Hi, next project: a five-motor myoelectric right hand on a below-elbow forearm. The buyer is a chain of prosthetic clinics that owns the hands, lends them to adult wearers and repairs them in its own workshop. They want 200 a year. A clinic technician should swap a broken finger in half an hour with hand tools. Aim for about €2,500 to make, complete.

It should carry 1.5 kg in the grip (a quarter on each finger, all of it against the thumb), hold a 66 mm tennis ball, pinch, and grip a key from the side. Closing torque is 1.0 N m at each finger's knuckle and 1.25 N m at the thumb. Fingers close within 2 s, the thumb within 3 s. A grip must hold without current, yet the wearer must be able to get loose if the battery dies. A knock on a finger's back mustn't break it, nor 60 N on one digit's pad. The other hand sets the wrist: 160 degrees in all, holding 2 N m. The glove takes a palm 85 mm wide and 35 mm thick, and 170 mm from wrist to fingertip. Some people will wear it bare, so expect sweat and dust, but no washing. Keep the hand under 500 g and everything under 800 g.

The forearm is made to each wearer; start from a 230 mm girth. It has to stay on without straps and let the elbow bend 130 degrees. Use the clinics' electrodes, 27 x 18 x 9.5 mm, one on each of two muscles, and 7.4 V. One charge should last 12 hours and 200 grips, and the charging adapter must never be connected to the skin contacts. We have sheet metal, CNC machining, a print room and an assembly bench. Moulders, foundries, forges, gear cutters, platers, laser cutters and board houses are all within a day's drive.

**Design reasoning**

**What the hand must carry**

1. **Loads at the joints.** 1.5 kg is 14.7 N. The thumb's pad lies 52 mm from its joint, so it must hold 14.7 × 0.052 = 0.77 N m. Each finger gets 3.7 N. Its end segment turns about 2.15 degrees for each degree of the knuckle, so the pad acts on an arm of 31 + 2.15 × 20 = 74 mm and asks 0.27 N m. The 60 N push asks 4.4 N m at a knuckle, and that sizes the bearings.

**Fitting five drives into a glove**

2. **Finger motors lie in the palm.** A 12 mm gearmotor with its worm reaches 48 mm behind the knuckle. The first finger segment is only 31 mm between joints, so the drive can't go there. At a finger pitch of 20 mm, four 13 mm housings fit side by side in a palm 77 mm wide.

3. **The thumb carries its own motor.** The four finger drives and the wrist fill the palm. A thumb 18 mm across takes a motor of the same 12 mm size. An aluminium tube round the motor carries the shell, so the gearhead carries no bending.

4. **The thumb swings by hand.** Ball grip, pinch and side grip need the thumb in different places. A sixth motor would add 17 g and another drive to pay for. A friction pivot gives 75 degrees, with a detent at 8 degrees where the thumb meets index and middle finger. Four disc springs, nested one way, press the pivot with 1,200 N. Even at a low friction of 0.17 that gives 1,200 × 2 × 0.17 × 3.9 mm = 1.6 N m; with the detent's 0.23 N m it holds 1.83 / 0.076 = 24 N at the thumb's pad. Pressed with 400 N it could give at 10 N and drop the load.

**Holding a grip without current**

5. **A one-start worm is both reducer and brake.** Spur or bevel gears would need a separate brake in every digit. The worm has module 0.6 and a 7.2 mm pitch diameter, and drives a 30-tooth wheel at 12.6 mm centres. Its lead angle is 4.8 degrees, against a friction angle of about 8.5. A two-start worm would have 9.5 degrees, steeper than friction in the mesh can hold. The price is efficiency: about 30 % gets through.

6. **Motor against joint:**
   - Finger, 64:1 gearhead: 0.115 N m × 30 × 0.30 = 1.04 N m at 0.75 A. 310 rpm / 30 is 62 degrees/s, so 90 degrees take 1.5 s.
   - Thumb, 107:1 gearhead: 0.14 × 30 × 0.30 = 1.26 N m at 0.55 A, and 0.8 N m rated. At 37 degrees/s its 74 degrees take 2.0 s.
   - Bearing: 1.0 N m on a 9 mm pitch radius is 111 N of worm thrust; 60 N on a finger's pad makes it about 490 N. A 4 x 9 x 4 thrust ball bearing has a static rating of 650 N.
   - The motor turns the worm by a tongue in a slot, so the thrust never reaches the gearhead.

7. **One drive for all digits.** Worm, gland, nose bush and thrust bearing are common to all five. That gives 1,000 sets a year, one spare for the clinics, and serves the cost aim.

**Fingers that fold instead of breaking**

8. **The wheel pushes one way only.** It shuts the finger through a 3 mm hardened dowel in an open seat. It opens the finger through a tolerance ring that slips at 0.2 N m. A knock on the back folds the finger at 0.2 / 0.074 = 2.7 N, and the next grip picks the pin up again. A shear pin would need a repair each time. At 1.0 N m the dowel, 6 mm from the axis, carries 167 N and bends at about 135 MPa. The 60 N push makes that 740 N and 600 MPa, under half the yield of steel at 50 HRC.

9. **A rigid link curls the end segment.** It runs from the palm side of the knuckle to the back of the middle joint. A cord would need tensioning and a return spring. The link is 42CrMo4, because its fork has only 1 mm each side of the wheel. It is nickel plated against sweat.

10. **Segments are 7075, 14 mm wide.** Their 1.7 mm cheeks straddle the housing. Pins and shafts are bonded, so the thin eyes carry no press-fit stress. Rubber fingertips give grip.

**Palm, wrist and arm**

11. **A milled frame takes the load and printed covers give the shape.** Four knuckles put 4 N m into the palm. The 7075 frame is 3 mm thick, 5 mm at the wrist screws, with ribs between the housings. Posts in the palm cover pass grip pressure to the frame and to the board's screws.

12. **The wrist is a friction joint.** A disc spring presses two acetal faces with 540 N: 540 × 2 × 0.2 × 10.7 mm = 2.3 N m. A pin in a groove stops it at 90 degrees each way, which protects the cables in its 7.2 mm bore.

13. **The socket hangs on the elbow.** Two wings spring over the bony sides of the elbow and a cup takes its point, so no strap is needed. The rim is cut low in the crook of the elbow, to let the upper arm fold to 130 degrees. Socket and shell are printed in PA12 to each wearer's measure; laminating would need a cast for each.

14. **Power and wiring.** A two-cell 7.4 V, 1 Ah pack sits in the forearm. Motor current tells the controller that a digit has met something, which saves five encoders. The finger limit of 0.75 A lies below the weakest stall, 6.6 V / 7.3 ohm = 0.9 A. The main switch changes both battery poles between hand and charger, and the thermistor has its own leads. The thumb's leads have a slack loop under the palm cover and are tied to the frame before their plug.

**Making it, at 200 a year**

- Frame, housings, segments, end cores, swing block, thumb base and bracket: milled 7075. Deep pockets have corners for a 3 mm cutter.
- Worms: 420 stainless, turned, hardened and ground. Wheels: phosphor bronze, hobbed with a throat, then milled to a sector.
- Glands and joint bushes: turned phosphor bronze. Wrist bush and cable liner: turned acetal.
- Wrist ring and thumb shell: turned 6061, the shell's tip then milled. Spigot and nut: turned 7075. Shafts and swing pin: turned 303 stainless.
- Links: milled 42CrMo4. Finger pads: milled 6061.
- Control board: FR4, made and populated by a board house.
- Covers, socket, forearm shell and battery holder: printed PA12. At 200 covers a year, moulds don't suit the cost aim.
- Fingertips: moulded NBR. One shape serves four fingers, so one mould makes 800.
- Steel plates and flat washers: laser cut.
- Bought: gearmotors, thrust bearings, tolerance rings, dowels, springs, electrodes, pack, charger, switch, connectors and screws.

**Putting it together**

1. Press the bushes in. Fit bearing and worm to each gland, tighten it in its housing, then screw in the motor.
2. Build the thumb's swing on the frame, then screw the frame to the wrist spigot.
3. Fit a wheel to each housing. Add link and segment to all but the little finger's, and bond their shafts and pins.
4. Screw the four housings to the frame, fit the board, then complete the little finger.
5. Fit the bracket, wheel and thumb. Open the thumb as for the ball, with its pad 76 mm from the swing's axis. Set the swing's pin so that the thumb, pulled sideways at its pad, leaves the detent at 22 to 30 N, and lock the pin.
6. Fit ring, washers, spring and nut; set the wrist's friction; add the battery holder.
7. Plug in the leads, tie the thumb's leads, and close the covers with the little finger open and the thumb swung aside.
8. Slide the pack in, connect the forearm and fix it with four M3 screws.

To change a finger, take off the palm cover (three screws, with the little finger open and the thumb swung aside), pull the board's plugs and take it off (three screws), then undo two foot screws.

**Check against the brief**

Three changes called for below are not yet in the model: it has no release for the fingers, no anodising on its 7075 pieces other than the end cores, and no shields at its joints.

- 1.5 kg in the grip: to be tested. The thumb needs 0.77 N m against 0.8 rated. The load weighs 14.7 N, and before the hand is lent out pivot and detent must be shown to hold half as much again sideways at the thumb's pad, with the thumb open as for the ball, 1.5 × 14.7 = 22 N. At low friction they come to an estimated 24 N, and the pivot alone, away from the detent, to 21 N. The ball is gripped there, 1 N short, so the pull has to be measured there too, and a fifth disc spring, for which there is room, added if it is below 22 N. The price is a firmer hand to swing the thumb. The springs are pressed in by only 0.19 mm, so a little wear slackens them, and the workshop checks the swing at each service.
- 1.0 and 1.25 N m: to be tested; both rest on the 30 % efficiency.
- Closing times: 1.5 and 2.0 s at rated speed; to be tested under load.
- Holding without current: to be tested, with shaking.
- Getting loose: missed for the fingers, to be tested for the thumb. The thumb is swung aside by hand, with up to 30 N at its pad when it is open as for the ball. In a pinch the pad lies only 55 mm from the swing's axis, and it takes up to 30 × 76 / 55 = 41 N. A screwdriver in the worm's nose winds a finger open, but only with the glove off. A wearer whose fingers are shut round a rail can hardly do that, so no hand goes to a wearer until the fingers have a release, built and tried, that the other hand works through the glove, without a tool. It has to be worked out, and may cost room at the knuckles.
- Knock on a finger's back, and 60 N on a pad: to be tested. The bronze teeth are the piece to watch: 490 N on a single tooth bends it at 490 / (4 × 0.6 × 0.39) = 520 MPa, beyond the yield of phosphor bronze. How far a second tooth shares the load has to be worked out before release; if it takes too little, the wheel needs a stronger bronze or more width.
- Glove: met, with a palm 77.3 x 30 mm (34 mm thick over the thumb's block when it is swung out) and 149 mm from wrist to fingertip.
- Tennis ball and side grip: to be tested on the first hand. Pinch: to be tested; the tips meet, not the pads.
- Mass: estimated 450 g for the hand and 738 g in all, with the socket drawn for a 230 mm girth. To be weighed.
- Wrist: 180 degrees, met; 2.3 N m, to be tested.
- Elbow at 130 degrees: to be tested on a trial socket, before a forearm is handed over. A rim whose top lies 63 mm from the elbow's axis toward the wrist, and 42 mm above it, meets the arm at about 120 degrees, 63 × sin 60° − 42 × cos 60° = 34 mm from the arm's middle line. This rim's top lies 79 mm toward the wrist and 39 mm above, and at 130 degrees it keeps 79 × sin 50° − 39 × cos 50° = 35 mm. Its sides are 3 mm lower too. The stump may sit less firmly for it.
- Staying on without straps: to be tested at each fitting.
- 12 hours and 200 grips: the controller takes 0.03 × 12 = 0.36 Ah. Closing all digits at their current limits takes 4 × 0.75 × 1.5 + 0.55 × 2.0 = 5.6 A s, and opening about half of that, so 200 grips take 0.47 Ah. That leaves little of the 1 Ah for an ageing pack: below 0.83 Ah it misses the day, so the workshop must measure it at each service and replace it by then. To be tested.
- 7.4 V, the clinics' electrodes and adapter isolation: met. The pack has two cells, the electrodes' openings are 27.4 x 18.4 mm, and the switch joins both poles of the pack to the hand or to the charger, never to both.
- Finger swap in half an hour: to be timed.
- €2,500: not costed; every piece and the assembly hours have to be priced before release. The common drive, stock motors, hand-set swing, absent encoders and printed covers serve it.
- Sweat and dust: to be tested. There are no seals, so bare wear will shorten the life of the joints, and sweat corrodes bare 7075 beside bronze and stainless steel. This stays open until the 7075 pieces are anodised and the joints shielded.

design.py (build123d, millimetres) builds the pieces and their assembly, and ends with product, the parts list, where each made piece names the folder of its shop programs. Its other words: bodies: what moves as one, the first standing still; joins: how the copies of a body hold; joints: a tree, each at 0 in the pose drawn; stops: copies that meet at the end of a range; loops: pins that close a linkage; couples: gears, screws, belts and cables; followers: pushed along until they touch; cables: drawn only; order: each copy with the way it comes from, and how far; show: about six seconds of the product at work; stands: false if it is held, hung or bolted down; mounted: what a wall, door or bench holds; yearly: how many are made in a year; spec: the ratings, loads, sizes and flows of such a product; drives: what moves each axis; tools: tool points with their payload. Part 1 of 3:

FILE: design.py
"""Five-motor myoelectric right hand on a below-elbow forearm."""

import functools
import math

from build123d import *


# Hand frame: origin on the wrist axis at the hand's face; x to the elbow, y to the back, z to the thumb.
# Digit frames: origin on the pivot; x to the tip, y to the digit's back, z along the pivot.
WRIST_HEIGHT = 52
PRESS, PLASTIC_PRESS, RUN, GLUE_GAP, LEAD_IN = 0.02, 0.06, 0.04, 0.1, 0.3  # interference and play are on the diameter
BUSH_RUN, BOND = 0.06, 0.03  # a pressed bush closes in by 0.015; pins and shafts are bonded, which leaves their thin 7075 eyes free of hoop stress
CORNER_R = 1.55  # left by a 3 mm end mill
M2_CLEAR, M25_CLEAR, M3_CLEAR = 2.4, 2.9, 3.4
M2_SINK, M25_SINK, M3_SINK, CROSS_HEAD = 4.5, 5.6, 6.7, 4.7

# Worm drive, the same in all five digits
MODULE, TEETH, WORM_PITCH_D, PRESSURE_ANGLE, BACKLASH = 0.6, 30, 7.2, 20, 0.06
LEAD = math.pi * MODULE
LEAD_ANGLE = math.degrees(math.atan(MODULE / WORM_PITCH_D))
WHEEL_R, WHEEL_W, WHEEL_THROAT = MODULE * TEETH / 2, 4, 0.35
CENTRES = WHEEL_R + WORM_PITCH_D / 2
WORM_D, WORM_ROOT_D = WORM_PITCH_D + 2 * MODULE, WORM_PITCH_D - 2.5 * MODULE
WORM_HALF, WORM_TRIM, WORM_NECK_D = 3.6, 1.2, 5.5
WORM_HUB, WORM_TAIL_D, WORM_HEEL = -5.7, 3.98, -14.6
WORM_JOURNAL_D, WORM_NOSE, RELEASE_SLOT = 3, 7, (1, 0.8)  # a screwdriver in the nose's slot winds a finger open without power
TONGUE_SLOT, TONGUE_T, TONGUE_L = (1.5, 2.3), 1.45, 2.2  # the motor's shaft passes torque only
WORM_ROOM_D, WORM_ROOM_END = 8.8, 4.25
NOSE_BUSH_D, NOSE_FLANGE_D, NOSE_FLANGE_T, NOSE_END = 4.5, 6.5, 0.55, 6.5  # the worm has 0.1 of end play
THRUST_BORE, THRUST_D, THRUST_L, THRUST_WASHER_T, THRUST_ROOM_END = 4, 9, 4, 1.2, -5.2  # thrust ball bearing F4-9M
GLAND_THREAD, GLAND_PITCH, GLAND_FRONT, GLAND_SEAT = 10, 0.75, WORM_HUB - THRUST_L, -15.9
GLAND_NECK_D, GLAND_NECK_L, GLAND_FLANGE_T = 8.8, 1.2, 2
KEY_R, KEY_NOTCH_W, KEY_NOTCH_DEPTH = 5, 2.1, 1.4  # for a straight key, 12 across, with two 2 mm pins in its end
PILOT_D, PILOT_L, PILOT_PLAY, PILOT_DEPTH = 10.2, 1.6, 0.02, 2.2
GLAND_BORE, GLAND_TAPPED_TO, NOSE_TAPPED_TO, NOSE_DRILLED_TO = 4.04, -8.5, -14.1, -13.2
MOTOR_D, MOTOR_L, MOTOR_CAP_D, MOTOR_CAP_L = 12, 30, 9, 2.5
MOTOR_NOSE_D, MOTOR_NOSE_PITCH, MOTOR_NOSE_L, MOTOR_SHAFT_D = 6, 0.5, 3, 3
MOTOR_FACE = GLAND_SEAT - GLAND_FLANGE_T
TAG_X, TAG_ANGLE = MOTOR_FACE - MOTOR_L + MOTOR_CAP_L / 2, 40
VOLTS, FINGER_AMPS, THUMB_AMPS = 7.4, 0.75, 0.55  # the currents at which the controller ends a grip
SHAFT_D, SHAFT_BORE, BUSH_D, BUSH_L = 4, 2, 5.5, 1.9
BUSH_BORE = SHAFT_D - BOND + BUSH_RUN
DRIVE_PIN_D, DRIVE_PIN_R, PIN_D = 3, 6, 2
DRIVE_PIN_HOLE, PIN_HOLE = DRIVE_PIN_D + BOND, PIN_D + BOND
WHEEL_PIN_ANGLE, SECTOR_TO, THUMB_SECTOR_FROM, SECTOR_CORNER_R, WHEEL_HUB_R = 30, 222, -6, 1.05, 3.55  # a sector ends in tooth spaces
THUMB_PIN_ANGLE = 35  # under a tooth, where the rim round the hole is thickest
WHEEL_TURN = 5  # in its finger: its heel meets the anchor pin 0.7 degrees after the finger has met its own stop
SLIP_D, SLIP_W, SLIP_GROOVE_W, SLIP_GAP = 4.5, 2, 2.2, 2  # tolerance ring; with its gap pinched shut it passes the wheel's bore, and springs into the groove

# Fingers
KNUCKLE_Y, FINGER_PITCH, LITTLE_Z, KNUCKLE_RANGE = -7, 20, -28.5, 90
FINGERS = {"index": (-82, 33), "middle": (-82, 35), "ring": (-80.5, 46), "little": (-79, 88)}  # knuckle's x, flexion
FINGER_Z = {name: LITTLE_Z + k * FINGER_PITCH for k, name in enumerate(reversed(FINGERS))}
HOUSING_W, HOUSING_LUG_R, LINK_LUG_R, SLOT_W = 10.4, 4.2, 2.3, 6.6
HOUSING_REAR_W, HOUSING_STEP, SLOT_END, SLOT_FLOOR, SLOT_CORNER_R = 13, -8, -10.6, 9.3, 2.6
FOOT_BOTTOM, FOOT_TOP, FOOT_END, FOOT_SCREWS = 2, 6.3, -27.5, (-17.5, -24.5)
SIDE_SCREW = (-13.3, 4.2)
SEGMENT_W, CHANNEL_W, SEGMENT_LEAN, MID_PIN = 14, 10.6, 9, (29, 10)
TIE_PINS = [(13.5, 10.5), (21.5, 5)]  # through both cheeks, above and below the link
SEGMENT_BACK, BACK_R, HEEL_R, FORK_R, SHELL_TO, NOTCH_R, NOTCH_DEPTH = 17.7, 5, 4.5, 4.3, 26.4, 3.5, 1.6
SEGMENT_WALL, CHANNEL_R, SHELL_FROM = 1.2, 2, 4  # the back's rear edge is the open finger's stop, on the housing's nose
PAD_FROM, PAD_L, PAD_H, PAD_R, PAD_TONGUE = 12, 8.2, 2.4, 2.2, 1.1
LINK_H, LINK_EYE_R, LINK_W, FORK_W, FORK_GAP, FORK_END = 2.6, 1.9, 4, 6.3, 4.3, 16.5
ANCHOR_R, ANCHOR_ANGLE, CRANK_R, CRANK_ANGLE, LINK_L = 4.7, -120, 4.2, 175, 30.7  # the linkage
LINK_PLATING = 0.025  # hard electroless nickel all over, in the eyes too, where it runs on the stainless pins
LINK_EYE = PIN_D + RUN + 2 * LINK_PLATING
LINK_BENDS = [(4.5, -1.1), (10.5, 0.3), (23, 1.4)]
FORK_SAW_D, FORK_SAW_END = 20, (5, 4.8)  # a slitting saw leaves the fork's root round
CORE_HUB_W, CORE_HUB_R, CORE_EAR_W, CORE_EAR_R, CORE_GAP, CORE_GAP_END = 9.6, 3.8, 8, 2, 4.3, 1.8
MID_BUSH_D, MID_BUSH_L, MID_FLANGE_D, MID_FLANGE_T = 3.2, 2.6, 5.5, 0.4
TANG_W, TANG_H, TANG_Y, TANG_END = 5, 4.4, 2.5, 33
TIP_PIN = (9, TANG_Y)
TIP_BASE, TIP_SLANT, TIP_RELIEF, TIP_FULLNESS = 4.6, 24, 44, 3.2
TIP_ROWS = [  # centre x and y, slant, thickness, width
    (4.3, 1.7, TIP_SLANT, 12.6, 13.6), (8, 2.9, 18, 12.4, 13.5), (12, 3.8, 10, 12.2, 13.2), (16, 4.2, 3, 12, 12.9), (20, 4.1, -4, 11.6, 12.5), (24, 3.6, -9, 11.2, 12),
    (28, 2.8, -11, 10.7, 11.4), (31.5, 2.1, -11, 10.2, 10.9), (34.5, 1.5, -11, 9.7, 10.4), (36.3, 1.15, -11, 8.8, 9.5), (37.4, 0.95, -11, 7.2, 7.9), (37.9, 0.85, -11, 5, 5.7)]

# Thumb
THUMB_PIVOT, THUMB_YAW, THUMB_LIFT, THUMB_RANGE = (-28.2, -32.4, 28.3), 18.5, 53, (-13, 61)
THUMB_D, THUMB_SEAM = 18, 10.5
THUMB_ROWS = [  # x, underside, back, half width, about the thumb's axis
    (37, -10.6, 10.4, 10.5), (41, -10.2, 9.6, 9.9), (45, -9.7, 8.7, 9.3), (48.5, -9.3, 7.7, 8.7), (52, -8.9, 6.3, 8.05), (55, -8.65, 4.7, 7.35), (57.5, -8.4, 3.1, 6.65),
    (59.7, -8.1, 1.5, 5.8), (61.5, -7.6, -0.2, 4.7), (62.8, -6.8, -1.8, 3.3), (63.5, -5.6, -3.3, 1.5)]
THUMB_END = THUMB_ROWS[-1][0]
THUMB_SCREWS, THUMB_SCREW_ANGLE, THUMB_SINK, GREASE_X, GREASE_SINK = (20, 25, 37.5, 42.5), 72, 3.2, 8, 2.8
THUMB_SCREW, THUMB_SCREW_SUNK = (1.6, 2.5, 3), 0.1  # thread, length, head
THUMB_BORE, THUMB_BORE_END, THUMB_NOSE_END = 15.7, 45.6, 7.6
CARRIER_D, CARRIER_BORE, CARRIER_END = THUMB_BORE - 0.1, MOTOR_D + 0.2, 44.4  # the base's tube round the motor
CAP_ROOM_D, CAP_ROOM_OFF, CAP_ROOM_END = 14.4, 0.6, 48.5  # clears the motor's tags by 0.7 at any angle, and is widest where the leads leave
MOTOR_LOCK_X = 22  # a set screw on the gearhead holds the motor with its tags at the leads' grooves, and takes its torque
THUMB_LUG_R, THUMB_LUG_GAP, THUMB_LUG_W, THUMB_GAP_FLOOR = 4.2, 8.6, 12.4, 4.4
WHEEL_GAP, WHEEL_GAP_HALF, WHEEL_GAP_FLOOR, WHEEL_WAY_FLOOR, WHEEL_WAY_END = 5.2, 8, 9.5, 7.2, 10
LEAD_D, SLEEVE_D, SLEEVE_BORE, SLEEVE_L = 1.3, 2, 1.5, 19
LEAD_HOLE_D, LEAD_R, LEAD_WAY_D, LEAD_WAY_R, LEAD_WAY_FROM = 2.05, 7.2, 2, 7.5, 12.6
BRACKET_W, BRACKET_TOP, BRACKET_T, BRACKET_POST = 8.4, -20.4, 2.2, (-9.8, -2.6)
BRACKET_DOWELS, BRACKET_CAP_SCREW, DOWEL_PROUD = [(-8.3, -7), (-15.2, -7)], (-12.3, -2.8), 0.2
POST_SCREW, POST_TAPPED, POST_DRILLED = (-5.6, 1), 8, 9.5  # an M3 screw from the swing block into the post takes the grip's moment
BRACKET_LUG_R, BRACKET_PIN_ANGLE, BRACKET_SLOT_W, BRACKET_SLOT_FLOOR = 3.4, 225, 4.1, -10.2
THUMB_SHUT, HORN_FROM, HORN_TO = THUMB_RANGE[0] - 1, 3.5, 6.3  # the closing stop

# The thumb's swing
SWING_Z, SWING_RANGE, SWING_HUB_R, SWING_FROM, SWING_TO, SWING_TOP = 16, 75, 5.25, -20, -9.5, 34.5
SWING_FLAT, SWING_BACK, SWING_SEAT, SWING_STEP_Z, SWING_TAPPED, SWING_DRILLED = 4.5, (2.2, 24.6), -12.5, 21.6, 4.6, 5.7
SHELF_FROM, SHELF_BACK, SHELF_Z, DOWEL_REAMED, DOWEL_DRILLED = -26.5, -4.5, 27.5, 4, 4.8  # the block's shelf reaches over the detent plate, under the bracket's post
SWING_PIN_D, SWING_PITCH, SWING_POINT, SWING_HEAD_D, SWING_CROWN, SWING_HEX = 5, 0.5, 0.8, 7, -2.4, 6
SWING_SPRING, SWING_NEST, SWING_SET = (10, 5.2, 0.5, 0.75), 4, 0.19  # all nested one way, which adds up their forces
SWING_WASHER_D, SWING_WASHER_BORE, SWING_WASHER_T, PLATE_T = 10.4, 5.3, 0.5, 1
PLATE_BORE, PLATE_PIN, PLATE_PIN_HOLE, PLATE_EAR_R = 5.15, (-6.2, -2.7), 2.15, 2.1  # a dowel keeps each of the two steel plates from turning
FRONT_LUG, REAR_LUG = (-26, SWING_FROM - SWING_WASHER_T - PLATE_T, 20.2), (-8, -4, 20.7)  # from, to, top; the rear lug stands 0.75 clear of the loose stack
LOCK_SCREW_X, WAIST_RIB_Z, LUG_RELIEF_R = (REAR_LUG[0] + REAR_LUG[1]) / 2, 5, 1.6
PLUNGER_D, PLUNGER_L, PLUNGER_BALL, PLUNGER_STROKE, PLUNGER_PROUD = 4, 9, 2.5, 0.8, 0.3
DETENT_R, DETENT_ANGLE, DETENT_D, DETENT_RIM, DETENT_OVER = 9.5, 95, 2.1, 11.3, 12  # the bracket's foot passes outside the rim; the ball lets go at 0.23 N m
TRIPOD = 8  # the detent, where the thumb meets index and middle finger; the stops give the ball grip and the side pinch

# Palm
PALM_L, PALM_END, PALM_Y = -73, -0.3, -16
ULNAR_FRONT, ULNAR_REAR, RADIAL_Z, PALM_FLAT_Z, PALM_EDGE_R = -37.3, -35.8, 40, 28, 7
HEEL_CORNER, HEEL_END = (-17.5, -36.2), (-0.3, -17.3)
NOTCH_X, NOTCH_Z, NOTCH_CORNER_R, STEP_X, STEP_Z = -28, 16.5, 5, -35.2, 27.6
PALM_SCREW, SCREW_SUNK = (-7.3, 0), 0.6
BACK_Y, PARTING_Y, COVER_WALL, BACK_EDGE_R, BACK_SCREW_X = 14, 7, 1.8, 6, -45
WHEEL_RELIEF_W, WHEEL_RELIEF_L, WHEEL_RELIEF_WALL = 5.6, 3, 1.4  # inside the palm cover
SWING_RELIEF = 0.5  # in the back cover's edge, under the swung-out block

# Frame and board
FRAME_PALM, FRAME_BACK, FRAME_RIB, FRAME_DECK, FRAME_LUG = -8, KNUCKLE_Y + FOOT_BOTTOM, -1, -2, 5
TONGUE_PAD, TONGUE_PAD_FROM = -10, -21  # the frame's plate is thicker where it is screwed to the wrist
POST_D, FRAME_POST = 4.4, (-32.8, 5.8)  # posts take the grip from the palm cover to the frame
FRAME_FRONT, FRAME_END, FRAME_ULNAR, FRAME_RADIAL, FRAME_WAIST = -68.5, -2.6, -34, 35.5, -34
RIB_Z = [LITTLE_Z + (k + 0.5) * FINGER_PITCH for k in range(3)]
SEAT_W, DECK_FROM = HOUSING_REAR_W + 0.1, -36  # the deck closes round the cable windows, so the ribs run into it at their full width
WINDOWS = [(-28.5, -26.5, 10, 10), (-26.5, -5.5, 9, 19)] + [(-43, z, 11, 9) for z in FINGER_Z.values() if z < 30]  # x, z, length, width
FRAME_SCREWS = [(x, z) for x in (-10.4, -5.2) for z in (-6.8, 6.8)]
BOARD_CENTRE, BOARD_L, BOARD_W, BOARD_T, BOARD_Y, BOARD_PAD_D = (-53, -3), 31, 57, 1, -9, 5
BOARD_SCREWS = [(-64, RIB_Z[0]), (-64, RIB_Z[2]), (-50.5, RIB_Z[1])]
BOARD_SCREW = (2, 6, 4, 1.6)  # thread, length, head, head's height
PLUG_Z = {"little": -27.5, "flexor": -21, "extensor": -14, "ring": -7.5, "supply": 1.2, "thumb": 10, "middle": 16, "index": 22}
PLUG_OUT = 2.5
CABLE_TIE_X, CABLE_TIE_Z, CABLE_TIE_W, CABLE_TIE_T, CABLE_TIE_HEAD = -28.3, (3.85, 11.15), 1.8, 0.8, (3.2, 2.4, 3.2)  # round the frame's bar beside the middle window

# Wrist
RING_D, RING_FRONT, RING_END, DISC_T = 42, 1.2, 11, 1
ARM_SCREW_X, ARM_SCREW_ANGLE = 16.5, 11

# Inside the wrist
SKIRT_D, SKIRT_BORE, SKIRT_END, RING_WEB, HOLDER_SCREW_X = 37, 30, 25, 10, 22.3
STEP_D, STEP_END, JOURNAL_D, JOURNAL_END, CABLE_BORE, LINER_BORE, LINER_FLANGE_D = 35, 4, 16, 9.6, 8.5, 7.2, 10
SPIGOT_THREAD, SPIGOT_PITCH, SPIGOT_THREAD_FROM, SPIGOT_END, SPIGOT_FLATS, SPIGOT_FLATS_FROM = 12, 1, 12.6, 20, 10.4, 10.5
BOSS_D, BOSS_L, BOSS_HALF, BOSS_TAPPED, BOSS_DRILLED = 28, 13, 10.3, 6, 7.5
WRIST_BUSH_D, WRIST_BUSH_BORE, WRIST_FLANGE_D, WRIST_FLANGE_T = 19, JOURNAL_D + 0.2, 26, 1
FRICTION_D, FRICTION_BORE, FRICTION_T, KEYED_T, KEYED_FLATS = 28, 12.4, 1, 1.5, SPIGOT_FLATS + 0.25
WRIST_SPRING = (25, 12.2, 0.7, 1.6)
NUT_D, NUT_FROM, NUT_L, NUT_CHAMFER, NUT_PIN_R, NUT_PIN_D = 22, 13.6, 5.8, 0.4, 8.6, 2.5
STOP_R, STOP_PIN_D, STOP_GROOVE_W, STOP_GROOVE_DEPTH, WRIST_RANGE = 15, 3, 3.2, 3.3, 90

ARM_ROWS = [(11, 0, 21.2), (21, -0.05, 21.2), (40, -0.6, 21.6), (70, -1.5, 22.7), (100, -2.9, 25.3), (130, -4.2, 30.6), (160, -5, 38.4), (190, -5, 44.8), (215, -5, 47)]  # x, centre z, radius
ARM_WALL, ARM_NECK_X, ARM_NECK_R = 2.5, 28, 18
BRIM_FROM, BRIM_R, BRIM_PLAY, BRIM_SCREW_X, BRIM_BLEND, INSERT_D, INSERT_L = 201, 43, 0.15, 208, 14, 4, 4
BRIM_ANGLES = [12, 168, 235, 305]
SOCKET_ROWS = [  # x, half width and half height of the stump's room, for an adult of 230 mm girth; the elbow bends toward +z
    (140, 7, 7), (143, 13.5, 14), (149, 19, 20), (158, 23.5, 25), (170, 27.5, 29.5), (184, 31, 33), (198, 33.5, 35.5), (212, 35.5, 37.5), (226, 37.5, 39),
    (240, 39, 40), (250, 38.5, 39.5), (260, 35, 37), (269, 30.5, 35), (276, 29.5, 35), (283, 31.5, 36)]  # widest over the epicondyles, narrowest behind them
SOCKET_WALL = 3
SOCKET_TRIM = [(148, 55), (178.5, 18, 16), (250, 19, 30), (282, 28, 14), (282, -10, 14), (262, -18, 10), (260, -55)]  # x, z, radius: a scoop in which the upper arm lies at 130 degrees, two wings, a cup round the olecranon
SCOOP_LIP = 3  # closes the gap between socket and shell along the scoop
ELECTRODE, ELECTRODE_ROW = (27, 18, 9.5), 5
BATTERY, BATTERY_X, HOLDER_WALL, HOLDER_FROM, HOLDER_WEB, HOLDER_DIMPLE = (54, 16.6, 26), 36, 1.5, 19, (21.4, 23), 1
PACK_PLAY, PACK_SWELL, PACK_SWELL_W, PACK_LEAD_IN, CATCH, CATCH_W, CATCH_ARM, CATCH_RAMP = 0.3, 0.8, 19, 0.8, 1.4, 8, 13, 5
WRIST_PLUG, WRIST_PLUG_X, PACK_PLUG, PACK_PLUG_X = (14, 4.2, 14.5), 50, (8, 4.5, 10), 64  # along x, y and z
PLUG_SHARE, PLUG_WALL, PLUG_RIM = 0.6, 0.6, 1  # a connector's socket: its share of the length, its side wall, and the rim that seats it
PACK_POLES, THERMISTOR_PINS = (3, 1), (-1, -3)  # across the pack's plug: plus and minus, and the thermistor's two leads
CHARGER, CHARGER_AT, CHARGER_LEAN, CHARGER_PAD = (26, 14, 4), (113, -22.5, -3.5), 10, 3
PANEL_Y, PANEL_Z, PANEL_T, PANEL_LEAN, PANEL_END, SWITCH_X, JACK_X = 22.5, -3.5, 2, 1, 130, 102, 121
SWITCH_CUT, SWITCH_DEPTH, SWITCH_TABS, SWITCH_POLES, SWITCH_TAB_L = (19.4, 13), 12.5, (-7, 0, 7), (-3.3, 3.3), 7.5  # 21 x 15 rocker switch in a 2 mm panel

BALL_D, BALL_WALL, BALL_AT, BALL_TURN = 66, 4, (-77.3, -49, 21), (-4, 39, -62)
BALL_SEAM_W, BALL_SEAM_DEPTH, BALL_SEAM_RISE = 5.5, 0.6, 51  # between its two felts
TIP_PAD, THUMB_PAD = (20, -1.7, 0), (52, -8.9, 0)  # where the digits grip
PINS = {"Drive pin": (DRIVE_PIN_D, SEGMENT_W), "Wheel pin": (DRIVE_PIN_D, 8), "Middle pin": (PIN_D, SEGMENT_W), "Tie pin": (PIN_D, SEGMENT_W), "Tip pin": (PIN_D, 12), "Anchor pin": (PIN_D, 10),
        "Crank pin": (PIN_D, CORE_EAR_W), "Bracket dowel": (PIN_D, 6), "Stop pin": (STOP_PIN_D, 8), "Detent plate pin": (PIN_D, 5), "Pressure plate pin": (PIN_D, 8)}


def polar(radius, angle, centre=(0, 0)):
    return centre[0] + radius * math.cos(math.radians(angle)), centre[1] + radius * math.sin(math.radians(angle))


def along_x(x, y=0, z=0):
    """A plane across x whose sketch axes are y and z."""
    return Plane((x, y, z), x_dir=(0, 1, 0), z_dir=(1, 0, 0))


def plan(y):
    """A plane parallel to the palm whose sketch axes are x and z; it extrudes toward the palm side."""
    return Plane((0, y, 0), x_dir=(1, 0, 0), z_dir=(0, -1, 0))


def span(u0, u1, v0, v1, radius=0):
    with BuildSketch(mode=Mode.PRIVATE) as sketch:
        with Locations(((u0 + u1) / 2, (v0 + v1) / 2)):
            if radius:
                RectangleRounded(abs(u1 - u0), abs(v1 - v0), radius)
            else:
                Rectangle(abs(u1 - u0), abs(v1 - v0))
    return sketch.sketch


def outline(corners):
    """A polygon from (u, v) or (u, v, corner radius)."""
    points = [c[:2] for c in corners]
    if sum(a[0] * b[1] - a[1] * b[0] for a, b in zip(points, points[1:] + points[:1])) < 0:
        points.reverse()
    with BuildSketch(mode=Mode.PRIVATE) as sketch:
        Polygon(*points, align=None)
        for corner in corners:
            if len(corner) > 2:
                fillet(sketch.vertices().sort_by_distance((*corner[:2], 0))[0], corner[2])
    return sketch.sketch


def tangent(point, centre, radius, side):
    """Where a line from point touches a circle; side 1 is anticlockwise of the point, seen from the centre."""
    du, dv = point[0] - centre[0], point[1] - centre[1]
    return polar(radius, math.degrees(math.atan2(dv, du) + side * math.acos(radius / math.hypot(du, dv))), centre)


def turned(profile, mode=Mode.ADD, y=0, z=0):
    """Revolves (x, diameter) corners about a line along x."""
    section = Pos(0, y, z) * outline([(x, d / 2) for x, d in profile])
    revolve(section, Axis((0, y, z), (1, 0, 0)), mode=mode)


def hole(at, way, d, depth, sink=0, mode=Mode.SUBTRACT):
    """A round hole from at along way, with a 90 degree countersink of that diameter."""
    plane = Plane(at, z_dir=way)
    add(Solid.make_cylinder(d / 2, depth, plane), mode=mode)
    if sink:
        add(Solid.make_cone(sink / 2, d / 2, (sink - d) / 2, plane), mode=mode)


def pin_bore(at, d, width):
    """Along z through a part of that width, with a lead-in on both faces."""
    for s in (-1, 1):
        hole((*at, s * width / 2), (0, 0, -s), d, width, d + 2 * LEAD_IN)


def tapped(at, way, d, pitch, depth, drilled):
    """A blind thread: tapped to depth, drilled deeper."""
    hole(at, way, d, depth)
    hole(at, way, d - pitch, drilled)


def sleeve(bore, d, length, lead=0.2):
    with BuildPart() as part:
        Cylinder(d / 2, length, align=(Align.CENTER, Align.CENTER, Align.MIN))
        if lead:
            chamfer(part.edges().filter_by(GeomType.CIRCLE), lead)
        Hole(bore / 2)
    return part.part


# ---------------------------------------------------------------- worm drive (frame on the worm's axis, nose toward +x)

def drive_bore(end):
    """The stepped bore for gland, thrust bearing and worm, from the gland's seat toward +x."""
    core, step = GLAND_THREAD - GLAND_PITCH, GLAND_SEAT + PILOT_DEPTH
    return [(GLAND_SEAT, 0), (GLAND_SEAT, PILOT_D), (step, PILOT_D), (step, GLAND_THREAD), (GLAND_TAPPED_TO, GLAND_THREAD), (GLAND_TAPPED_TO, core), (THRUST_ROOM_END, core),
            (THRUST_ROOM_END, WORM_ROOM_D), (WORM_ROOM_END, WORM_ROOM_D), (WORM_ROOM_END, NOSE_BUSH_D), (end, NOSE_BUSH_D), (end, 0)]


def groove_width(d):
    """Width of the worm's tooth space on diameter d."""
    return LEAD / 2 + BACKLASH / 2 + (d - WORM_PITCH_D) * math.tan(math.radians(PRESSURE_ANGLE))


def make_worm():
    """One start, right-handed, on a journal at each end; along z, with a tooth space on +x at z = 0."""
    journal, tail, over = WORM_JOURNAL_D / 2, WORM_TAIL_D / 2, WORM_D + 0.2
    with BuildPart() as groove:
        with BuildLine() as path:
            Helix(LEAD, LEAD, WORM_PITCH_D / 2)
        with BuildSketch(Plane.XZ):
            add(outline([(d / 2, s * groove_width(d) / 2) for d, s in ((WORM_ROOT_D, -1), (over, -1), (over, 1), (WORM_ROOT_D, 1))]))
        sweep(path=path.line, is_frenet=True)
    with BuildPart() as worm:
        with BuildSketch(Plane.XZ.rotated((0, 0, 60))):
            add(outline([(0, WORM_HEEL), (tail - LEAD_IN, WORM_HEEL), (tail, WORM_HEEL + LEAD_IN), (tail, WORM_HUB), (WORM_NECK_D / 2, WORM_HUB), (WORM_NECK_D / 2, -WORM_HALF),
                         (WORM_D / 2, WORM_TRIM - WORM_HALF), (WORM_D / 2, WORM_HALF - WORM_TRIM), (WORM_NECK_D / 2, WORM_HALF),
                         (journal, WORM_HALF), (journal, WORM_NOSE - 0.3), (journal - 0.3, WORM_NOSE), (0, WORM_NOSE)]))
        revolve(axis=Axis.Z)
        for turn in range(-3, 3):
            add(Pos(0, 0, turn * LEAD) * groove.part, mode=Mode.SUBTRACT)
        for end, (width, depth) in ((WORM_HEEL, TONGUE_SLOT), (WORM_NOSE, RELEASE_SLOT)):
            with Locations((0, 0, end)):
                Box(WORM_D, width, 2 * depth, mode=Mode.SUBTRACT)
    return worm.part


def flank(radius, z, side):
    """The angle from a tooth's middle to the flank that the worm generates, on that radius and z off the wheel's middle plane."""
    angles = []
    for a in range(-30, 31):
        up, across = polar(radius, a)
        reach = math.hypot(CENTRES - up, z)
        if reach <= WORM_D / 2 + MODULE / 4:
            thread = side * (groove_width(2 * reach) - BACKLASH) / 2 + LEAD * math.asin(z / reach) / math.tau
            angles.append(side * (a - math.degrees((across - thread) / WHEEL_R)))
    return side * min(angles)


def wheel_teeth(z):
    """The teeth's section at z, with a tooth on +x; tips and roots rise round the worm toward both faces."""
    tip, root, pitch = WHEEL_R + MODULE + WHEEL_THROAT * (2 * z / WHEEL_W) ** 2, CENTRES - math.sqrt((WORM_D / 2 + MODULE / 4) ** 2 - z ** 2), 360 / TEETH
    waist = 0.45 * root + 0.55 * tip
    rear, front = ([(root, flank(root + MODULE / 3, z, s)), (waist, flank(waist, z, s)), (tip, flank(tip, z, s))] for s in (-1, 1))
    with BuildSketch(mode=Mode.PRIVATE) as sketch:
        with BuildLine():
            for k in range(TEETH):
                at = k * pitch
                for side in (rear, front):
                    ThreePointArc(*(polar(r, at + a) for r, a in side))
                Line(polar(tip, at + rear[2][1]), polar(tip, at + front[2][1]))
                Line(polar(root, at + front[0][1]), polar(root, at + pitch + rear[0][1]))
        make_face()
    return sketch.sketch


def sector_gap(start):
    """The part of the wheel that is milled away, where the link's pin passes."""
    reach = 2 * WHEEL_R
    with BuildSketch(mode=Mode.PRIVATE) as sketch:
        add(outline([(0, 0), *(polar(reach, SECTOR_TO + k * (start + 360 - SECTOR_TO) / 3) for k in range(4))]))
        Circle(WHEEL_HUB_R, mode=Mode.SUBTRACT)
        fillet(sketch.vertices().filter_by(lambda v: math.hypot(v.X, v.Y) < WHEEL_R), SECTOR_CORNER_R)
    return sketch.sketch


@functools.cache
def wheel_blank():
    """Throated: each tooth wraps the worm and bears along its whole width."""
    sections = [(Pos(0, 0, z) * wheel_teeth(z)).face() for z in (k * WHEEL_W / 4 for k in range(-2, 3))]
    with BuildPart(mode=Mode.PRIVATE) as blank:
        loft(sections)
        pin_bore((0, 0), SHAFT_D, WHEEL_W)
    return blank.part


def make_worm_wheel():
    """It shuts the finger through the drive pin, which lies in an open seat, and opens it through the slip ring in its bore.
    A knock or lean on the finger's back slips the ring, and the finger folds away; the next grip brings the seat up to the pin again."""
    with BuildPart() as wheel:
        add(wheel_blank())
        pin_bore(polar(DRIVE_PIN_R, WHEEL_PIN_ANGLE), DRIVE_PIN_HOLE, WHEEL_W)
        extrude(sector_gap(WHEEL_PIN_ANGLE), WHEEL_W, both=True, mode=Mode.SUBTRACT)
        Cylinder(SLIP_D / 2, SLIP_GROOVE_W, mode=Mode.SUBTRACT)
    return wheel.part


def make_thumb_wheel():
    """Pinned to the bracket, both ways."""
    with BuildPart() as wheel:
        add(wheel_blank())
        pin_bore(polar(DRIVE_PIN_R, THUMB_PIN_ANGLE), DRIVE_PIN_HOLE, WHEEL_W)
        extrude(sector_gap(THUMB_SECTOR_FROM), WHEEL_W, both=True, mode=Mode.SUBTRACT)
    return wheel.part


def make_slip_ring():
    with BuildPart() as ring:
        Cylinder((SLIP_D + PRESS) / 2, SLIP_W)
        Hole((SHAFT_D - BOND - PRESS) / 2)
        Box(SLIP_GAP, SLIP_D, SLIP_W, align=(Align.CENTER, Align.MAX, Align.CENTER), mode=Mode.SUBTRACT)
    return ring.part


def gland_profile():
    shoulder, pilot = GLAND_SEAT + PILOT_L, PILOT_D - PILOT_PLAY
    return [(GLAND_FRONT, GLAND_THREAD - 1), (GLAND_FRONT - 0.5, GLAND_THREAD), (shoulder + GLAND_NECK_L, GLAND_THREAD), (shoulder + GLAND_NECK_L, GLAND_NECK_D), (shoulder, GLAND_NECK_D),
            (shoulder, pilot), (GLAND_SEAT, pilot), (GLAND_SEAT, MOTOR_D), (MOTOR_FACE, MOTOR_D)]


def make_motor_gland():
    """Centred by its pilot and keyed down on its flange before the motor goes in, it is the worm's heel bearing and the thrust bearing's seat, and carries the motor."""
    with BuildPart() as gland:
        turned([(GLAND_FRONT, 0), *gland_profile(), (MOTOR_FACE, 0)])
        hole((GLAND_FRONT, 0, 0), (-1, 0, 0), GLAND_BORE, GLAND_FRONT - MOTOR_FACE, GLAND_BORE + 2 * LEAD_IN)
        tapped((MOTOR_FACE, 0, 0), (1, 0, 0), MOTOR_NOSE_D, MOTOR_NOSE_PITCH, NOSE_TAPPED_TO - MOTOR_FACE, NOSE_DRILLED_TO - MOTOR_FACE)
        with BuildSketch(along_x(MOTOR_FACE)):
            with PolarLocations(KEY_R + MOTOR_D / 2, 2):
                SlotCenterToCenter(MOTOR_D, KEY_NOTCH_W)
        extrude(amount=KEY_NOTCH_DEPTH, mode=Mode.SUBTRACT)
    return gland.part


def nose_bush_profile():
    d = NOSE_BUSH_D + PRESS
    return [(NOSE_END, d - 0.4), (NOSE_END - 0.2, d), (WORM_ROOM_END, d), (WORM_ROOM_END, NOSE_FLANGE_D), (WORM_ROOM_END - NOSE_FLANGE_T, NOSE_FLANGE_D)]


def make_nose_bush():
    bore = WORM_JOURNAL_D + BUSH_RUN
    with BuildPart() as bush:
        turned([(NOSE_END, bore), *nose_bush_profile(), (WORM_ROOM_END - NOSE_FLANGE_T, bore)])
    return bush.part


def make_thrust_bearing():
    """Housing washer and ball cage."""
    return sleeve(THRUST_BORE + 0.2, THRUST_D, THRUST_L - THRUST_WASHER_T)


def make_thrust_washer():
    """The thrust bearing's shaft washer."""
    return sleeve(THRUST_BORE, THRUST_D - 0.2, THRUST_WASHER_T)


def make_gearmotor():
    end = MOTOR_FACE - MOTOR_L
    with BuildPart() as motor:
        turned([(end, 0), (end, MOTOR_CAP_D), (end + MOTOR_CAP_L, MOTOR_CAP_D), (end + MOTOR_CAP_L, MOTOR_D), (MOTOR_FACE, MOTOR_D),
                (MOTOR_FACE, MOTOR_NOSE_D), (MOTOR_FACE + MOTOR_NOSE_L, MOTOR_NOSE_D), (MOTOR_FACE + MOTOR_NOSE_L, 0)])
        hole((MOTOR_FACE + MOTOR_NOSE_L, 0, 0), (-1, 0, 0), MOTOR_SHAFT_D + RUN, MOTOR_NOSE_L + 4.1)
        for s in (-1, 1):
            hole((TAG_X, 0, 0), (0, *polar(1, 180 + s * TAG_ANGLE)), 1.2, MOTOR_D / 2 - 0.1, mode=Mode.ADD)  # solder tags
    return motor.part


def make_gearmotor_shaft():
    """Along z like the worm; two flats make its end a tongue."""
    root = WORM_HEEL - 0.2
    with BuildPart() as shaft:
        hole((0, 0, MOTOR_FACE - 4), (0, 0, 1), MOTOR_SHAFT_D, root + TONGUE_L - MOTOR_FACE + 4, mode=Mode.ADD)
        with BuildSketch(Plane.XY.offset(root)):
            Circle(MOTOR_SHAFT_D)
            Rectangle(2 * MOTOR_SHAFT_D, TONGUE_T, mode=Mode.SUBTRACT)
        extrude(amount=TONGUE_L, mode=Mode.SUBTRACT)
    return shaft.part


def make_knuckle_bush():
    return sleeve(BUSH_BORE, BUSH_D + PRESS, BUSH_L)


def make_knuckle_shaft():
    return sleeve(SHAFT_BORE, SHAFT_D - BOND, SEGMENT_W, LEAD_IN)


def make_thumb_shaft():
    return sleeve(SHAFT_BORE, SHAFT_D - BOND, THUMB_LUG_W, LEAD_IN)


# ---------------------------------------------------------------- finger

ANCHOR = polar(ANCHOR_R, ANCHOR_ANGLE)
CRANK = polar(CRANK_R, CRANK_ANGLE)


def make_drive_housing():
    top, knee = CENTRES + HOUSING_REAR_W, (-9, FOOT_BOTTOM)
    with BuildPart() as housing:
        with BuildSketch():
            add(outline([polar(HOUSING_LUG_R, 35), (2.4, 4.8, 1.6), (NOSE_END, 6.9), (NOSE_END, top), (GLAND_SEAT, top), (GLAND_SEAT, FOOT_TOP), (FOOT_END, FOOT_TOP),
                         (FOOT_END, FOOT_BOTTOM), (*knee, 2.1), tangent(knee, ANCHOR, LINK_LUG_R, 1), ANCHOR]))
            Circle(HOUSING_LUG_R)
            side = ANCHOR_ANGLE + math.degrees(math.acos((HOUSING_LUG_R - LINK_LUG_R) / ANCHOR_R))
            add(outline([(0, 0), ANCHOR, polar(LINK_LUG_R, side, ANCHOR), polar(HOUSING_LUG_R, side)]))
            with Locations(ANCHOR):
                Circle(LINK_LUG_R)
        extrude(amount=HOUSING_REAR_W, both=True)
        with BuildPart(mode=Mode.INTERSECT):  # round backs of nose and barrel
            for x0, x1, width in ((FOOT_END, HOUSING_STEP, HOUSING_REAR_W), (HOUSING_STEP, NOSE_END, HOUSING_W)):
                with BuildSketch(along_x(x0)):
                    SlotCenterToCenter(2 * CENTRES, width)
                extrude(amount=x1 - x0)
        with BuildSketch(plan(SLOT_FLOOR)):
            add(span(SLOT_END, 2 * NOSE_END, -SLOT_W / 2, SLOT_W / 2, SLOT_CORNER_R))
        extrude(amount=2 * SLOT_FLOOR, mode=Mode.SUBTRACT)
        turned(drive_bore(NOSE_END), Mode.SUBTRACT, y=CENTRES)
        pin_bore((0, 0), BUSH_D, HOUSING_W)
        pin_bore(ANCHOR, PIN_HOLE, HOUSING_W)
        hole((*SIDE_SCREW, -HOUSING_REAR_W / 2), (0, 0, 1), 2, HOUSING_REAR_W)
        for x in FOOT_SCREWS:
            hole((x, FOOT_BOTTOM, 0), (0, 1, 0), 2.5, FOOT_TOP - FOOT_BOTTOM)
    return housing.part


MID_L, MID_ANGLE = math.hypot(*MID_PIN), math.degrees(math.atan2(MID_PIN[1], MID_PIN[0]))
EDGE_NORMAL = MID_ANGLE - math.degrees(math.acos((HEEL_R - FORK_R) / MID_L))  # of the segment's straight palm-side edge
DRIVE_PIN = polar(DRIVE_PIN_R, WHEEL_PIN_ANGLE + WHEEL_TURN + SEGMENT_LEAN)
SEGMENT_BORES = {"knuckle shaft": ([(0, 0)], SHAFT_D), "drive pin": ([DRIVE_PIN], DRIVE_PIN_HOLE), "middle pin and tie pins": ([MID_PIN, *TIE_PINS], PIN_HOLE)}


def make_first_segment():
    """Its x lies along the back, which leans by SEGMENT_LEAN from the straight finger."""
    shoulder, brow = (-2, SEGMENT_BACK - BACK_R), (SHELL_TO + 1.5, SEGMENT_BACK - 2.2)
    with BuildPart() as segment:
        with BuildSketch():
            add(outline([polar(HEEL_R, EDGE_NORMAL), polar(FORK_R, EDGE_NORMAL, MID_PIN), MID_PIN, tangent(brow, MID_PIN, FORK_R, -1), brow, (SHELL_TO, SEGMENT_BACK),
                         (SHELL_FROM, SEGMENT_BACK), (*shoulder, 5), tangent(shoulder, (0, 0), HEEL_R, 1), (0, 0)]))
            Circle(HEEL_R)
            with Locations(MID_PIN):
                Circle(FORK_R)
        extrude(amount=SEGMENT_W, both=True)
        with BuildSketch(along_x(-10)):
            add(span(-20, SEGMENT_BACK, -SEGMENT_W / 2, SEGMENT_W / 2, BACK_R))
            add(span(-30, SEGMENT_BACK - SEGMENT_WALL, -CHANNEL_W / 2, CHANNEL_W / 2, CHANNEL_R), mode=Mode.SUBTRACT)
        extrude(amount=50, mode=Mode.INTERSECT)
        with BuildSketch(plan(2 * SEGMENT_BACK)):  # the back is open over both joints
            add(span(-20, SHELL_FROM, -CHANNEL_W / 2, CHANNEL_W / 2, CORNER_R))
            add(span(SHELL_TO, 50, -CHANNEL_W / 2, CHANNEL_W / 2, CORNER_R))
            with Locations((SHELL_TO - NOTCH_DEPTH + NOTCH_R, 0)):
                Circle(NOTCH_R)
        extrude(amount=2 * SEGMENT_BACK, mode=Mode.SUBTRACT)
        for spots, d in SEGMENT_BORES.values():
            for at in spots:
                pin_bore(at, d, SEGMENT_W)
    return segment.part


def make_finger_pad():
    """Closes the palm side of the first segment; along x, its shoulders on y = 0."""
    half, tongue = SEGMENT_W / 2, (CHANNEL_W - GLUE_GAP) / 2
    with BuildPart() as pad:
        with BuildSketch(along_x(0)):
            add(outline([(0, half), (-PAD_H, half, PAD_R), (-PAD_H, -half, PAD_R), (0, -half), (0, -tongue), (PAD_TONGUE, -tongue), (PAD_TONGUE, tongue), (0, tongue)]))
        extrude(amount=PAD_L)
    return pad.part


def make_link():
    with BuildPart() as link:
        with BuildSketch():
            with BuildLine():
                FilletPolyline((0, 0), *LINK_BENDS, (LINK_L, 0), radius=8)
                offset(amount=LINK_H / 2, side=Side.BOTH)
            make_face()
            with Locations((0, 0), (LINK_L, 0)):
                Circle(LINK_EYE_R)
                Circle(LINK_EYE / 2, mode=Mode.SUBTRACT)
        extrude(amount=FORK_W / 2, both=True)
        with BuildSketch():
            with Locations(FORK_SAW_END):
                SlotCenterPoint((-FORK_SAW_D, 0), (0, 0), FORK_SAW_D)
        extrude(amount=FORK_GAP / 2, both=True, mode=Mode.SUBTRACT)
        with BuildSketch(plan(0)):
            for s in (-1, 1):
                add(span(FORK_END, 2 * LINK_L, s * LINK_W / 2, s * FORK_W))
        extrude(amount=10, both=True, mode=Mode.SUBTRACT)
    return link.part


def make_tip_core():
    """x lies along the tang."""
    low, high = TANG_Y - TANG_H / 2, TANG_Y + TANG_H / 2
    ear = math.degrees(math.acos((CORE_HUB_R - CORE_EAR_R) / CRANK_R))
    with BuildPart() as core:
        with BuildSketch():
            Circle(CORE_HUB_R)
        extrude(amount=CORE_HUB_W / 2, both=True)
        with BuildSketch():
            add(outline([polar(r, CRANK_ANGLE + s * ear, c) for r, s, c in ((CORE_HUB_R, -1, (0, 0)), (CORE_EAR_R, -1, CRANK), (CORE_EAR_R, 1, CRANK), (CORE_HUB_R, 1, (0, 0)))]))
            with Locations(CRANK):
                Circle(CORE_EAR_R)
            add(outline([(0, 0), polar(CORE_HUB_R, -15), (TIP_BASE - GLUE_GAP, low), (2.7, high), (1.5, high), polar(CORE_HUB_R, 120)]))
        extrude(amount=CORE_EAR_W / 2, both=True)
        with BuildSketch():
            add(outline([(2, low), (TANG_END, low, 1.5), (TANG_END, high, 1.5), (2, high)]))
        extrude(amount=TANG_W / 2, both=True)
        with BuildSketch(plan(0)):
            add(span(-10, CORE_GAP_END, -CORE_GAP / 2, CORE_GAP / 2))
        extrude(amount=10, both=True, mode=Mode.SUBTRACT)
        pin_bore((0, 0), MID_BUSH_D, CORE_HUB_W)
        for at in (CRANK, TIP_PIN):
            hole((*at, -CORE_HUB_W / 2), (0, 0, 1), PIN_HOLE, CORE_HUB_W)
    return core.part


def middle_bush_profile():
    d = MID_BUSH_D + PRESS
    return [(MID_BUSH_L, d - 0.3), (MID_BUSH_L - 0.15, d), (0, d), (0, MID_FLANGE_D), (-MID_FLANGE_T, MID_FLANGE_D)]


def make_middle_bush():
    """Its flange keeps the core off the segment's cheek."""
    with BuildPart() as bush:
        turned([(MID_BUSH_L, PIN_D + BUSH_RUN), *middle_bush_profile(), (-MID_FLANGE_T, PIN_D + BUSH_RUN)])
    return bush.part


@functools.cache
def fingertip_body():
    full = lambda v: math.copysign(abs(v) ** (2 / TIP_FULLNESS), v)
    turns = [0, 14, 45, 76, 90, 104, 135, 166]
    with BuildPart(mode=Mode.PRIVATE) as body:
        for x, y, slant, thick, width in TIP_ROWS:
            with BuildSketch(Plane((x, y, 0), x_dir=(0, 0, 1), z_dir=(*polar(1, slant), 0))):
                with BuildLine():
                    points = [(width / 2 * full(round(u, 9)), thick / 2 * full(round(v, 9))) for u, v in (polar(1, a + half) for half in (0, 180) for a in turns)]
                    add(Edge.make_spline([Vector(p) for p in points], periodic=True, parameters=list(range(len(points) + 1))))
                make_face()
        loft()
        split(bisect_by=Plane((*polar(TIP_BASE, TIP_RELIEF), 0), z_dir=(*polar(1, TIP_RELIEF), 0)))  # clears the first segment when the finger is shut
    return body.part


def tang_room(start):
    with BuildPart(mode=Mode.PRIVATE) as room:
        with BuildSketch(along_x(start, TANG_Y)):
            Rectangle(TANG_H + GLUE_GAP, TANG_W + GLUE_GAP)
        extrude(amount=TANG_END + GLUE_GAP - start)
    return room.part


def make_fingertip():
    with BuildPart() as tip:
        add(fingertip_body())
        add(tang_room(0), mode=Mode.SUBTRACT)
        hole((*TIP_PIN, -SEGMENT_W), (0, 0, 1), PIN_D, 2 * SEGMENT_W)
    return tip.part


# ---------------------------------------------------------------- thumb

def lead_spots(radius=LEAD_R):
    return [polar(radius, 180 + s * TAG_ANGLE, (CENTRES, 0)) for s in (-1, 1)]

def make_thumb_base():
    """Its tube carries the shell over its whole length, so that the motor inside carries nothing."""
    r = THUMB_D / 2
    with BuildPart() as base:
        with BuildSketch(Plane.XY.shift_origin((0, CENTRES, 0))):
            add(outline([(0, 0), (-GLAND_SEAT, 0), (-GLAND_SEAT, CARRIER_BORE / 2), (CARRIER_END, CARRIER_BORE / 2), (CARRIER_END, CARRIER_D / 2), (THUMB_SEAM, CARRIER_D / 2),
                         (THUMB_SEAM, r - 0.2), (THUMB_SEAM - 0.2, r), (0, r)]))
            Circle(r)
            split(bisect_by=Plane.XZ, keep=Keep.BOTTOM)
        revolve(axis=Axis((0, CENTRES, 0), (1, 0, 0)))
        with BuildSketch():  # lugs
            front, rear = (THUMB_SEAM - 1, 7), (-4.6, 9)
            add(outline([(0, 0), tangent(front, (0, 0), THUMB_LUG_R, -1), front, (front[0], rear[1]), rear, tangent(rear, (0, 0), THUMB_LUG_R, 1)]))
            Circle(THUMB_LUG_R)
        extrude(amount=THUMB_LUG_W / 2, both=True)
        with BuildSketch(plan(THUMB_GAP_FLOOR)):
            add(span(-THUMB_D, THUMB_D, -THUMB_LUG_GAP / 2, THUMB_LUG_GAP / 2))
        extrude(amount=THUMB_D, mode=Mode.SUBTRACT)
        with BuildSketch(plan(WHEEL_GAP_FLOOR)):
            add(span(-WHEEL_GAP_HALF, WHEEL_GAP_HALF, -WHEEL_GAP / 2, WHEEL_GAP / 2, CORNER_R))
        extrude(amount=THUMB_D, mode=Mode.SUBTRACT)
        with BuildSketch(plan(WHEEL_WAY_FLOOR)):
            add(span(-THUMB_D, WHEEL_WAY_END, -WHEEL_GAP / 2, WHEEL_GAP / 2, CORNER_R))
        extrude(amount=THUMB_D, mode=Mode.SUBTRACT)
        turned([(-x, d) for x, d in drive_bore(THUMB_NOSE_END)], Mode.SUBTRACT, y=CENTRES)
        pin_bore((0, 0), BUSH_D, THUMB_LUG_W)
        for spot in lead_spots():
            hole((LEAD_WAY_FROM, *spot), (-1, 0, 0), LEAD_HOLE_D, LEAD_WAY_FROM + r)
        for y, z in lead_spots(LEAD_WAY_R):  # grooves that take the leads along the tube
            with BuildPart(mode=Mode.SUBTRACT) as groove:
                with Locations((LEAD_WAY_FROM - LEAD_WAY_D / 2, y + LEAD_WAY_D / 2, z)):
                    Box(CARRIER_END, r, LEAD_WAY_D, align=(Align.MIN, Align.MAX, Align.CENTER))
                fillet(groove.edges(), LEAD_WAY_D / 2 - 0.02)
        for x in THUMB_SCREWS:
            hole(Vector(x, CENTRES, 0) + thumb_screw_way() * r, -thumb_screw_way(), THUMB_SCREW[0], r)
        hole((GREASE_X, CENTRES + r, 0), (0, -1, 0), 2, r, GREASE_SINK)
        hole((MOTOR_LOCK_X, CENTRES, r), (0, 0, -1), 2, r)
    return base.part


def thumb_screw_way():
    return Vector(0, *polar(1, -THUMB_SCREW_ANGLE))


def make_thumb_shell():
    """About its own axis."""
    r = THUMB_D / 2
    with BuildPart(mode=Mode.PRIVATE) as tip:
        for x, low, high, half in THUMB_ROWS:
            with BuildSketch(along_x(x, (low + high) / 2)):
                Ellipse((high - low) / 2, half, rotation=180)
        loft()
    with BuildPart() as shell:
        turned([(THUMB_SEAM, 0), (THUMB_SEAM, THUMB_D - 0.4), (THUMB_SEAM + 0.2, THUMB_D), (THUMB_END + 1, THUMB_D), (THUMB_END + 1, 0)])
        add(Solid.make_cylinder(THUMB_D, 30, along_x(THUMB_ROWS[0][0] + 1)) - tip.part, mode=Mode.SUBTRACT)
        hole((THUMB_SEAM, 0, 0), (1, 0, 0), THUMB_BORE, THUMB_BORE_END - THUMB_SEAM, THUMB_BORE + 2 * LEAD_IN)
        hole((THUMB_SEAM, -CAP_ROOM_OFF, 0), (1, 0, 0), CAP_ROOM_D, CAP_ROOM_END - THUMB_SEAM)
        for x in THUMB_SCREWS:
            hole(Vector(x, 0, 0) + thumb_screw_way() * r, -thumb_screw_way(), THUMB_SCREW[0] + 0.1, r, THUMB_SINK)
        hole((MOTOR_LOCK_X, 0, r), (0, 0, -1), M2_CLEAR, r)
    return shell.part


def on_sole(at):
    return at[0], BRACKET_TOP - BRACKET_T, at[1]


def make_thumb_bracket():
    """Two dowels locate it on the swing block. The thumb's base meets its horn when shut, and its hip when open."""
    rear, front = BRACKET_POST
    half, knee, hip = BRACKET_W / 2, (front, -8), (-7.6, -3.6)
    horn, nose = (polar(x, THUMB_SHUT, polar(THUMB_GAP_FLOOR, THUMB_SHUT + 90)) for x in (HORN_FROM, HORN_TO))
    with BuildPart() as bracket:
        with BuildSketch(plan(BRACKET_TOP)):
            add(outline([(front, half), (rear, half), (-19.6, -2, 3), (-19.6, -7.5, 3), (-14.3, -15.6, 2), (-5.2, -14.4, 1.5), (-5.6, -7, 3), (front, -half)]))
        extrude(amount=BRACKET_T)
        with BuildSketch():
            add(outline([(0, 0), tangent(horn, (0, 0), BRACKET_LUG_R, 1), horn, (*nose, 0.8), (*knee, 3), (front, BRACKET_TOP), (rear, BRACKET_TOP), (rear, -11, 6), (*hip, 3), tangent(hip, (0, 0), BRACKET_LUG_R, -1)]))
            Circle(BRACKET_LUG_R)
        extrude(amount=half, both=True)
        with BuildSketch(plan(BRACKET_SLOT_FLOOR)):
            add(span(-20, 20, -BRACKET_SLOT_W / 2, BRACKET_SLOT_W / 2))
        extrude(amount=-20, mode=Mode.SUBTRACT)
        for at, d in (((0, 0), SHAFT_D), (polar(DRIVE_PIN_R, BRACKET_PIN_ANGLE), DRIVE_PIN_HOLE)):
            hole((*at, half), (0, 0, -1), d, BRACKET_W, d + 2 * LEAD_IN)
        for at in BRACKET_DOWELS:
            hole(on_sole(at), (0, 1, 0), PIN_HOLE, BRACKET_T, PIN_HOLE + 2 * LEAD_IN)
        hole(on_sole(BRACKET_CAP_SCREW), (0, 1, 0), M25_CLEAR, BRACKET_T)
        tapped(on_sole(POST_SCREW), (0, 1, 0), 3, 0.5, POST_TAPPED, POST_DRILLED)
    return bracket.part


THUMB_MOUNT = Plane(THUMB_PIVOT, x_dir=(-math.cos(math.radians(THUMB_YAW)), 0, -math.sin(math.radians(THUMB_YAW))),
                    z_dir=(-math.sin(math.radians(THUMB_YAW)), 0, math.cos(math.radians(THUMB_YAW))))
SWING_FACE = THUMB_PIVOT[1] - BRACKET_TOP + BRACKET_T
SWING_STOP_Z = SWING_Z - SWING_HUB_R - 0.05
PLUNGER_AT = polar(DETENT_R, DETENT_ANGLE, (0, SWING_Z))
PRESSURE_PLATE_X = SWING_SEAT + SWING_WASHER_T
SWING_NEST_H = SWING_SPRING[3] + (SWING_NEST - 1) * SWING_SPRING[2]
SWING_SHOULDER = PRESSURE_PLATE_X + PLATE_T + SWING_NEST_H - SWING_SET


def on_block(at, y=SWING_FACE):
    """The place on the swing block that lies under that place of the bracket's sole."""
    x, _, z = THUMB_MOUNT.from_local_coords(on_sole(at))
    return x, y, z


def make_swing_block():
    """Two flats meet the frame at the ends of the swing; the plunger rides in its head."""
    centre, side = (0, SWING_Z), SWING_RANGE - 90
    first, second = polar(SWING_HUB_R, -90, centre), polar(SWING_HUB_R, side, centre)
    with BuildPart() as block:
        with BuildSketch(along_x(SWING_FROM)):
            add(outline([centre, first, polar(SWING_FLAT, 180, first), (SWING_FACE, SWING_Z + 1), (SWING_FACE, SWING_TOP), (SWING_BACK[0], SWING_TOP, 3), (*SWING_BACK, 4.5),
                         polar(SWING_FLAT, side + 90, second), second]))
            with Locations(centre):
                Circle(SWING_HUB_R)
        extrude(amount=SWING_TO - SWING_FROM)
        with BuildSketch(along_x(SWING_FROM)):
            add(span(SWING_FACE, SHELF_BACK, SHELF_Z, SWING_TOP))
        extrude(amount=SHELF_FROM - SWING_FROM)
        with BuildSketch(along_x(SWING_SEAT)):  # room for the friction stack
            add(span(-20, 20, 0, SWING_STEP_Z))
        extrude(amount=SWING_TO - SWING_SEAT, mode=Mode.SUBTRACT)
        hole((SWING_SEAT, *centre), (-1, 0, 0), SWING_PIN_D + RUN, SWING_SEAT - SWING_FROM, SWING_PIN_D + RUN + 2 * LEAD_IN)
        hole((SWING_FROM, *PLUNGER_AT), (1, 0, 0), PLUNGER_D, SWING_TO - SWING_FROM)
        for at in BRACKET_DOWELS:
            hole(on_block(at), (0, 1, 0), PIN_HOLE, DOWEL_REAMED, PIN_HOLE + LEAD_IN)
            hole(on_block(at), (0, 1, 0), PIN_D - 0.1, DOWEL_DRILLED)
        tapped(on_block(BRACKET_CAP_SCREW), (0, 1, 0), 2.5, 0.45, SWING_TAPPED, SWING_DRILLED)
        hole(on_block(POST_SCREW), (0, 1, 0), M3_CLEAR, SHELF_BACK - SWING_FACE)
    return block.part


def plate_holes(detents=()):
    """Centre and diameter of each hole in a steel plate of the swing."""
    return [((0, 0), PLATE_BORE), (PLATE_PIN, PLATE_PIN_HOLE), *((polar(DETENT_R, DETENT_ANGLE - swing), DETENT_D) for swing in detents)]
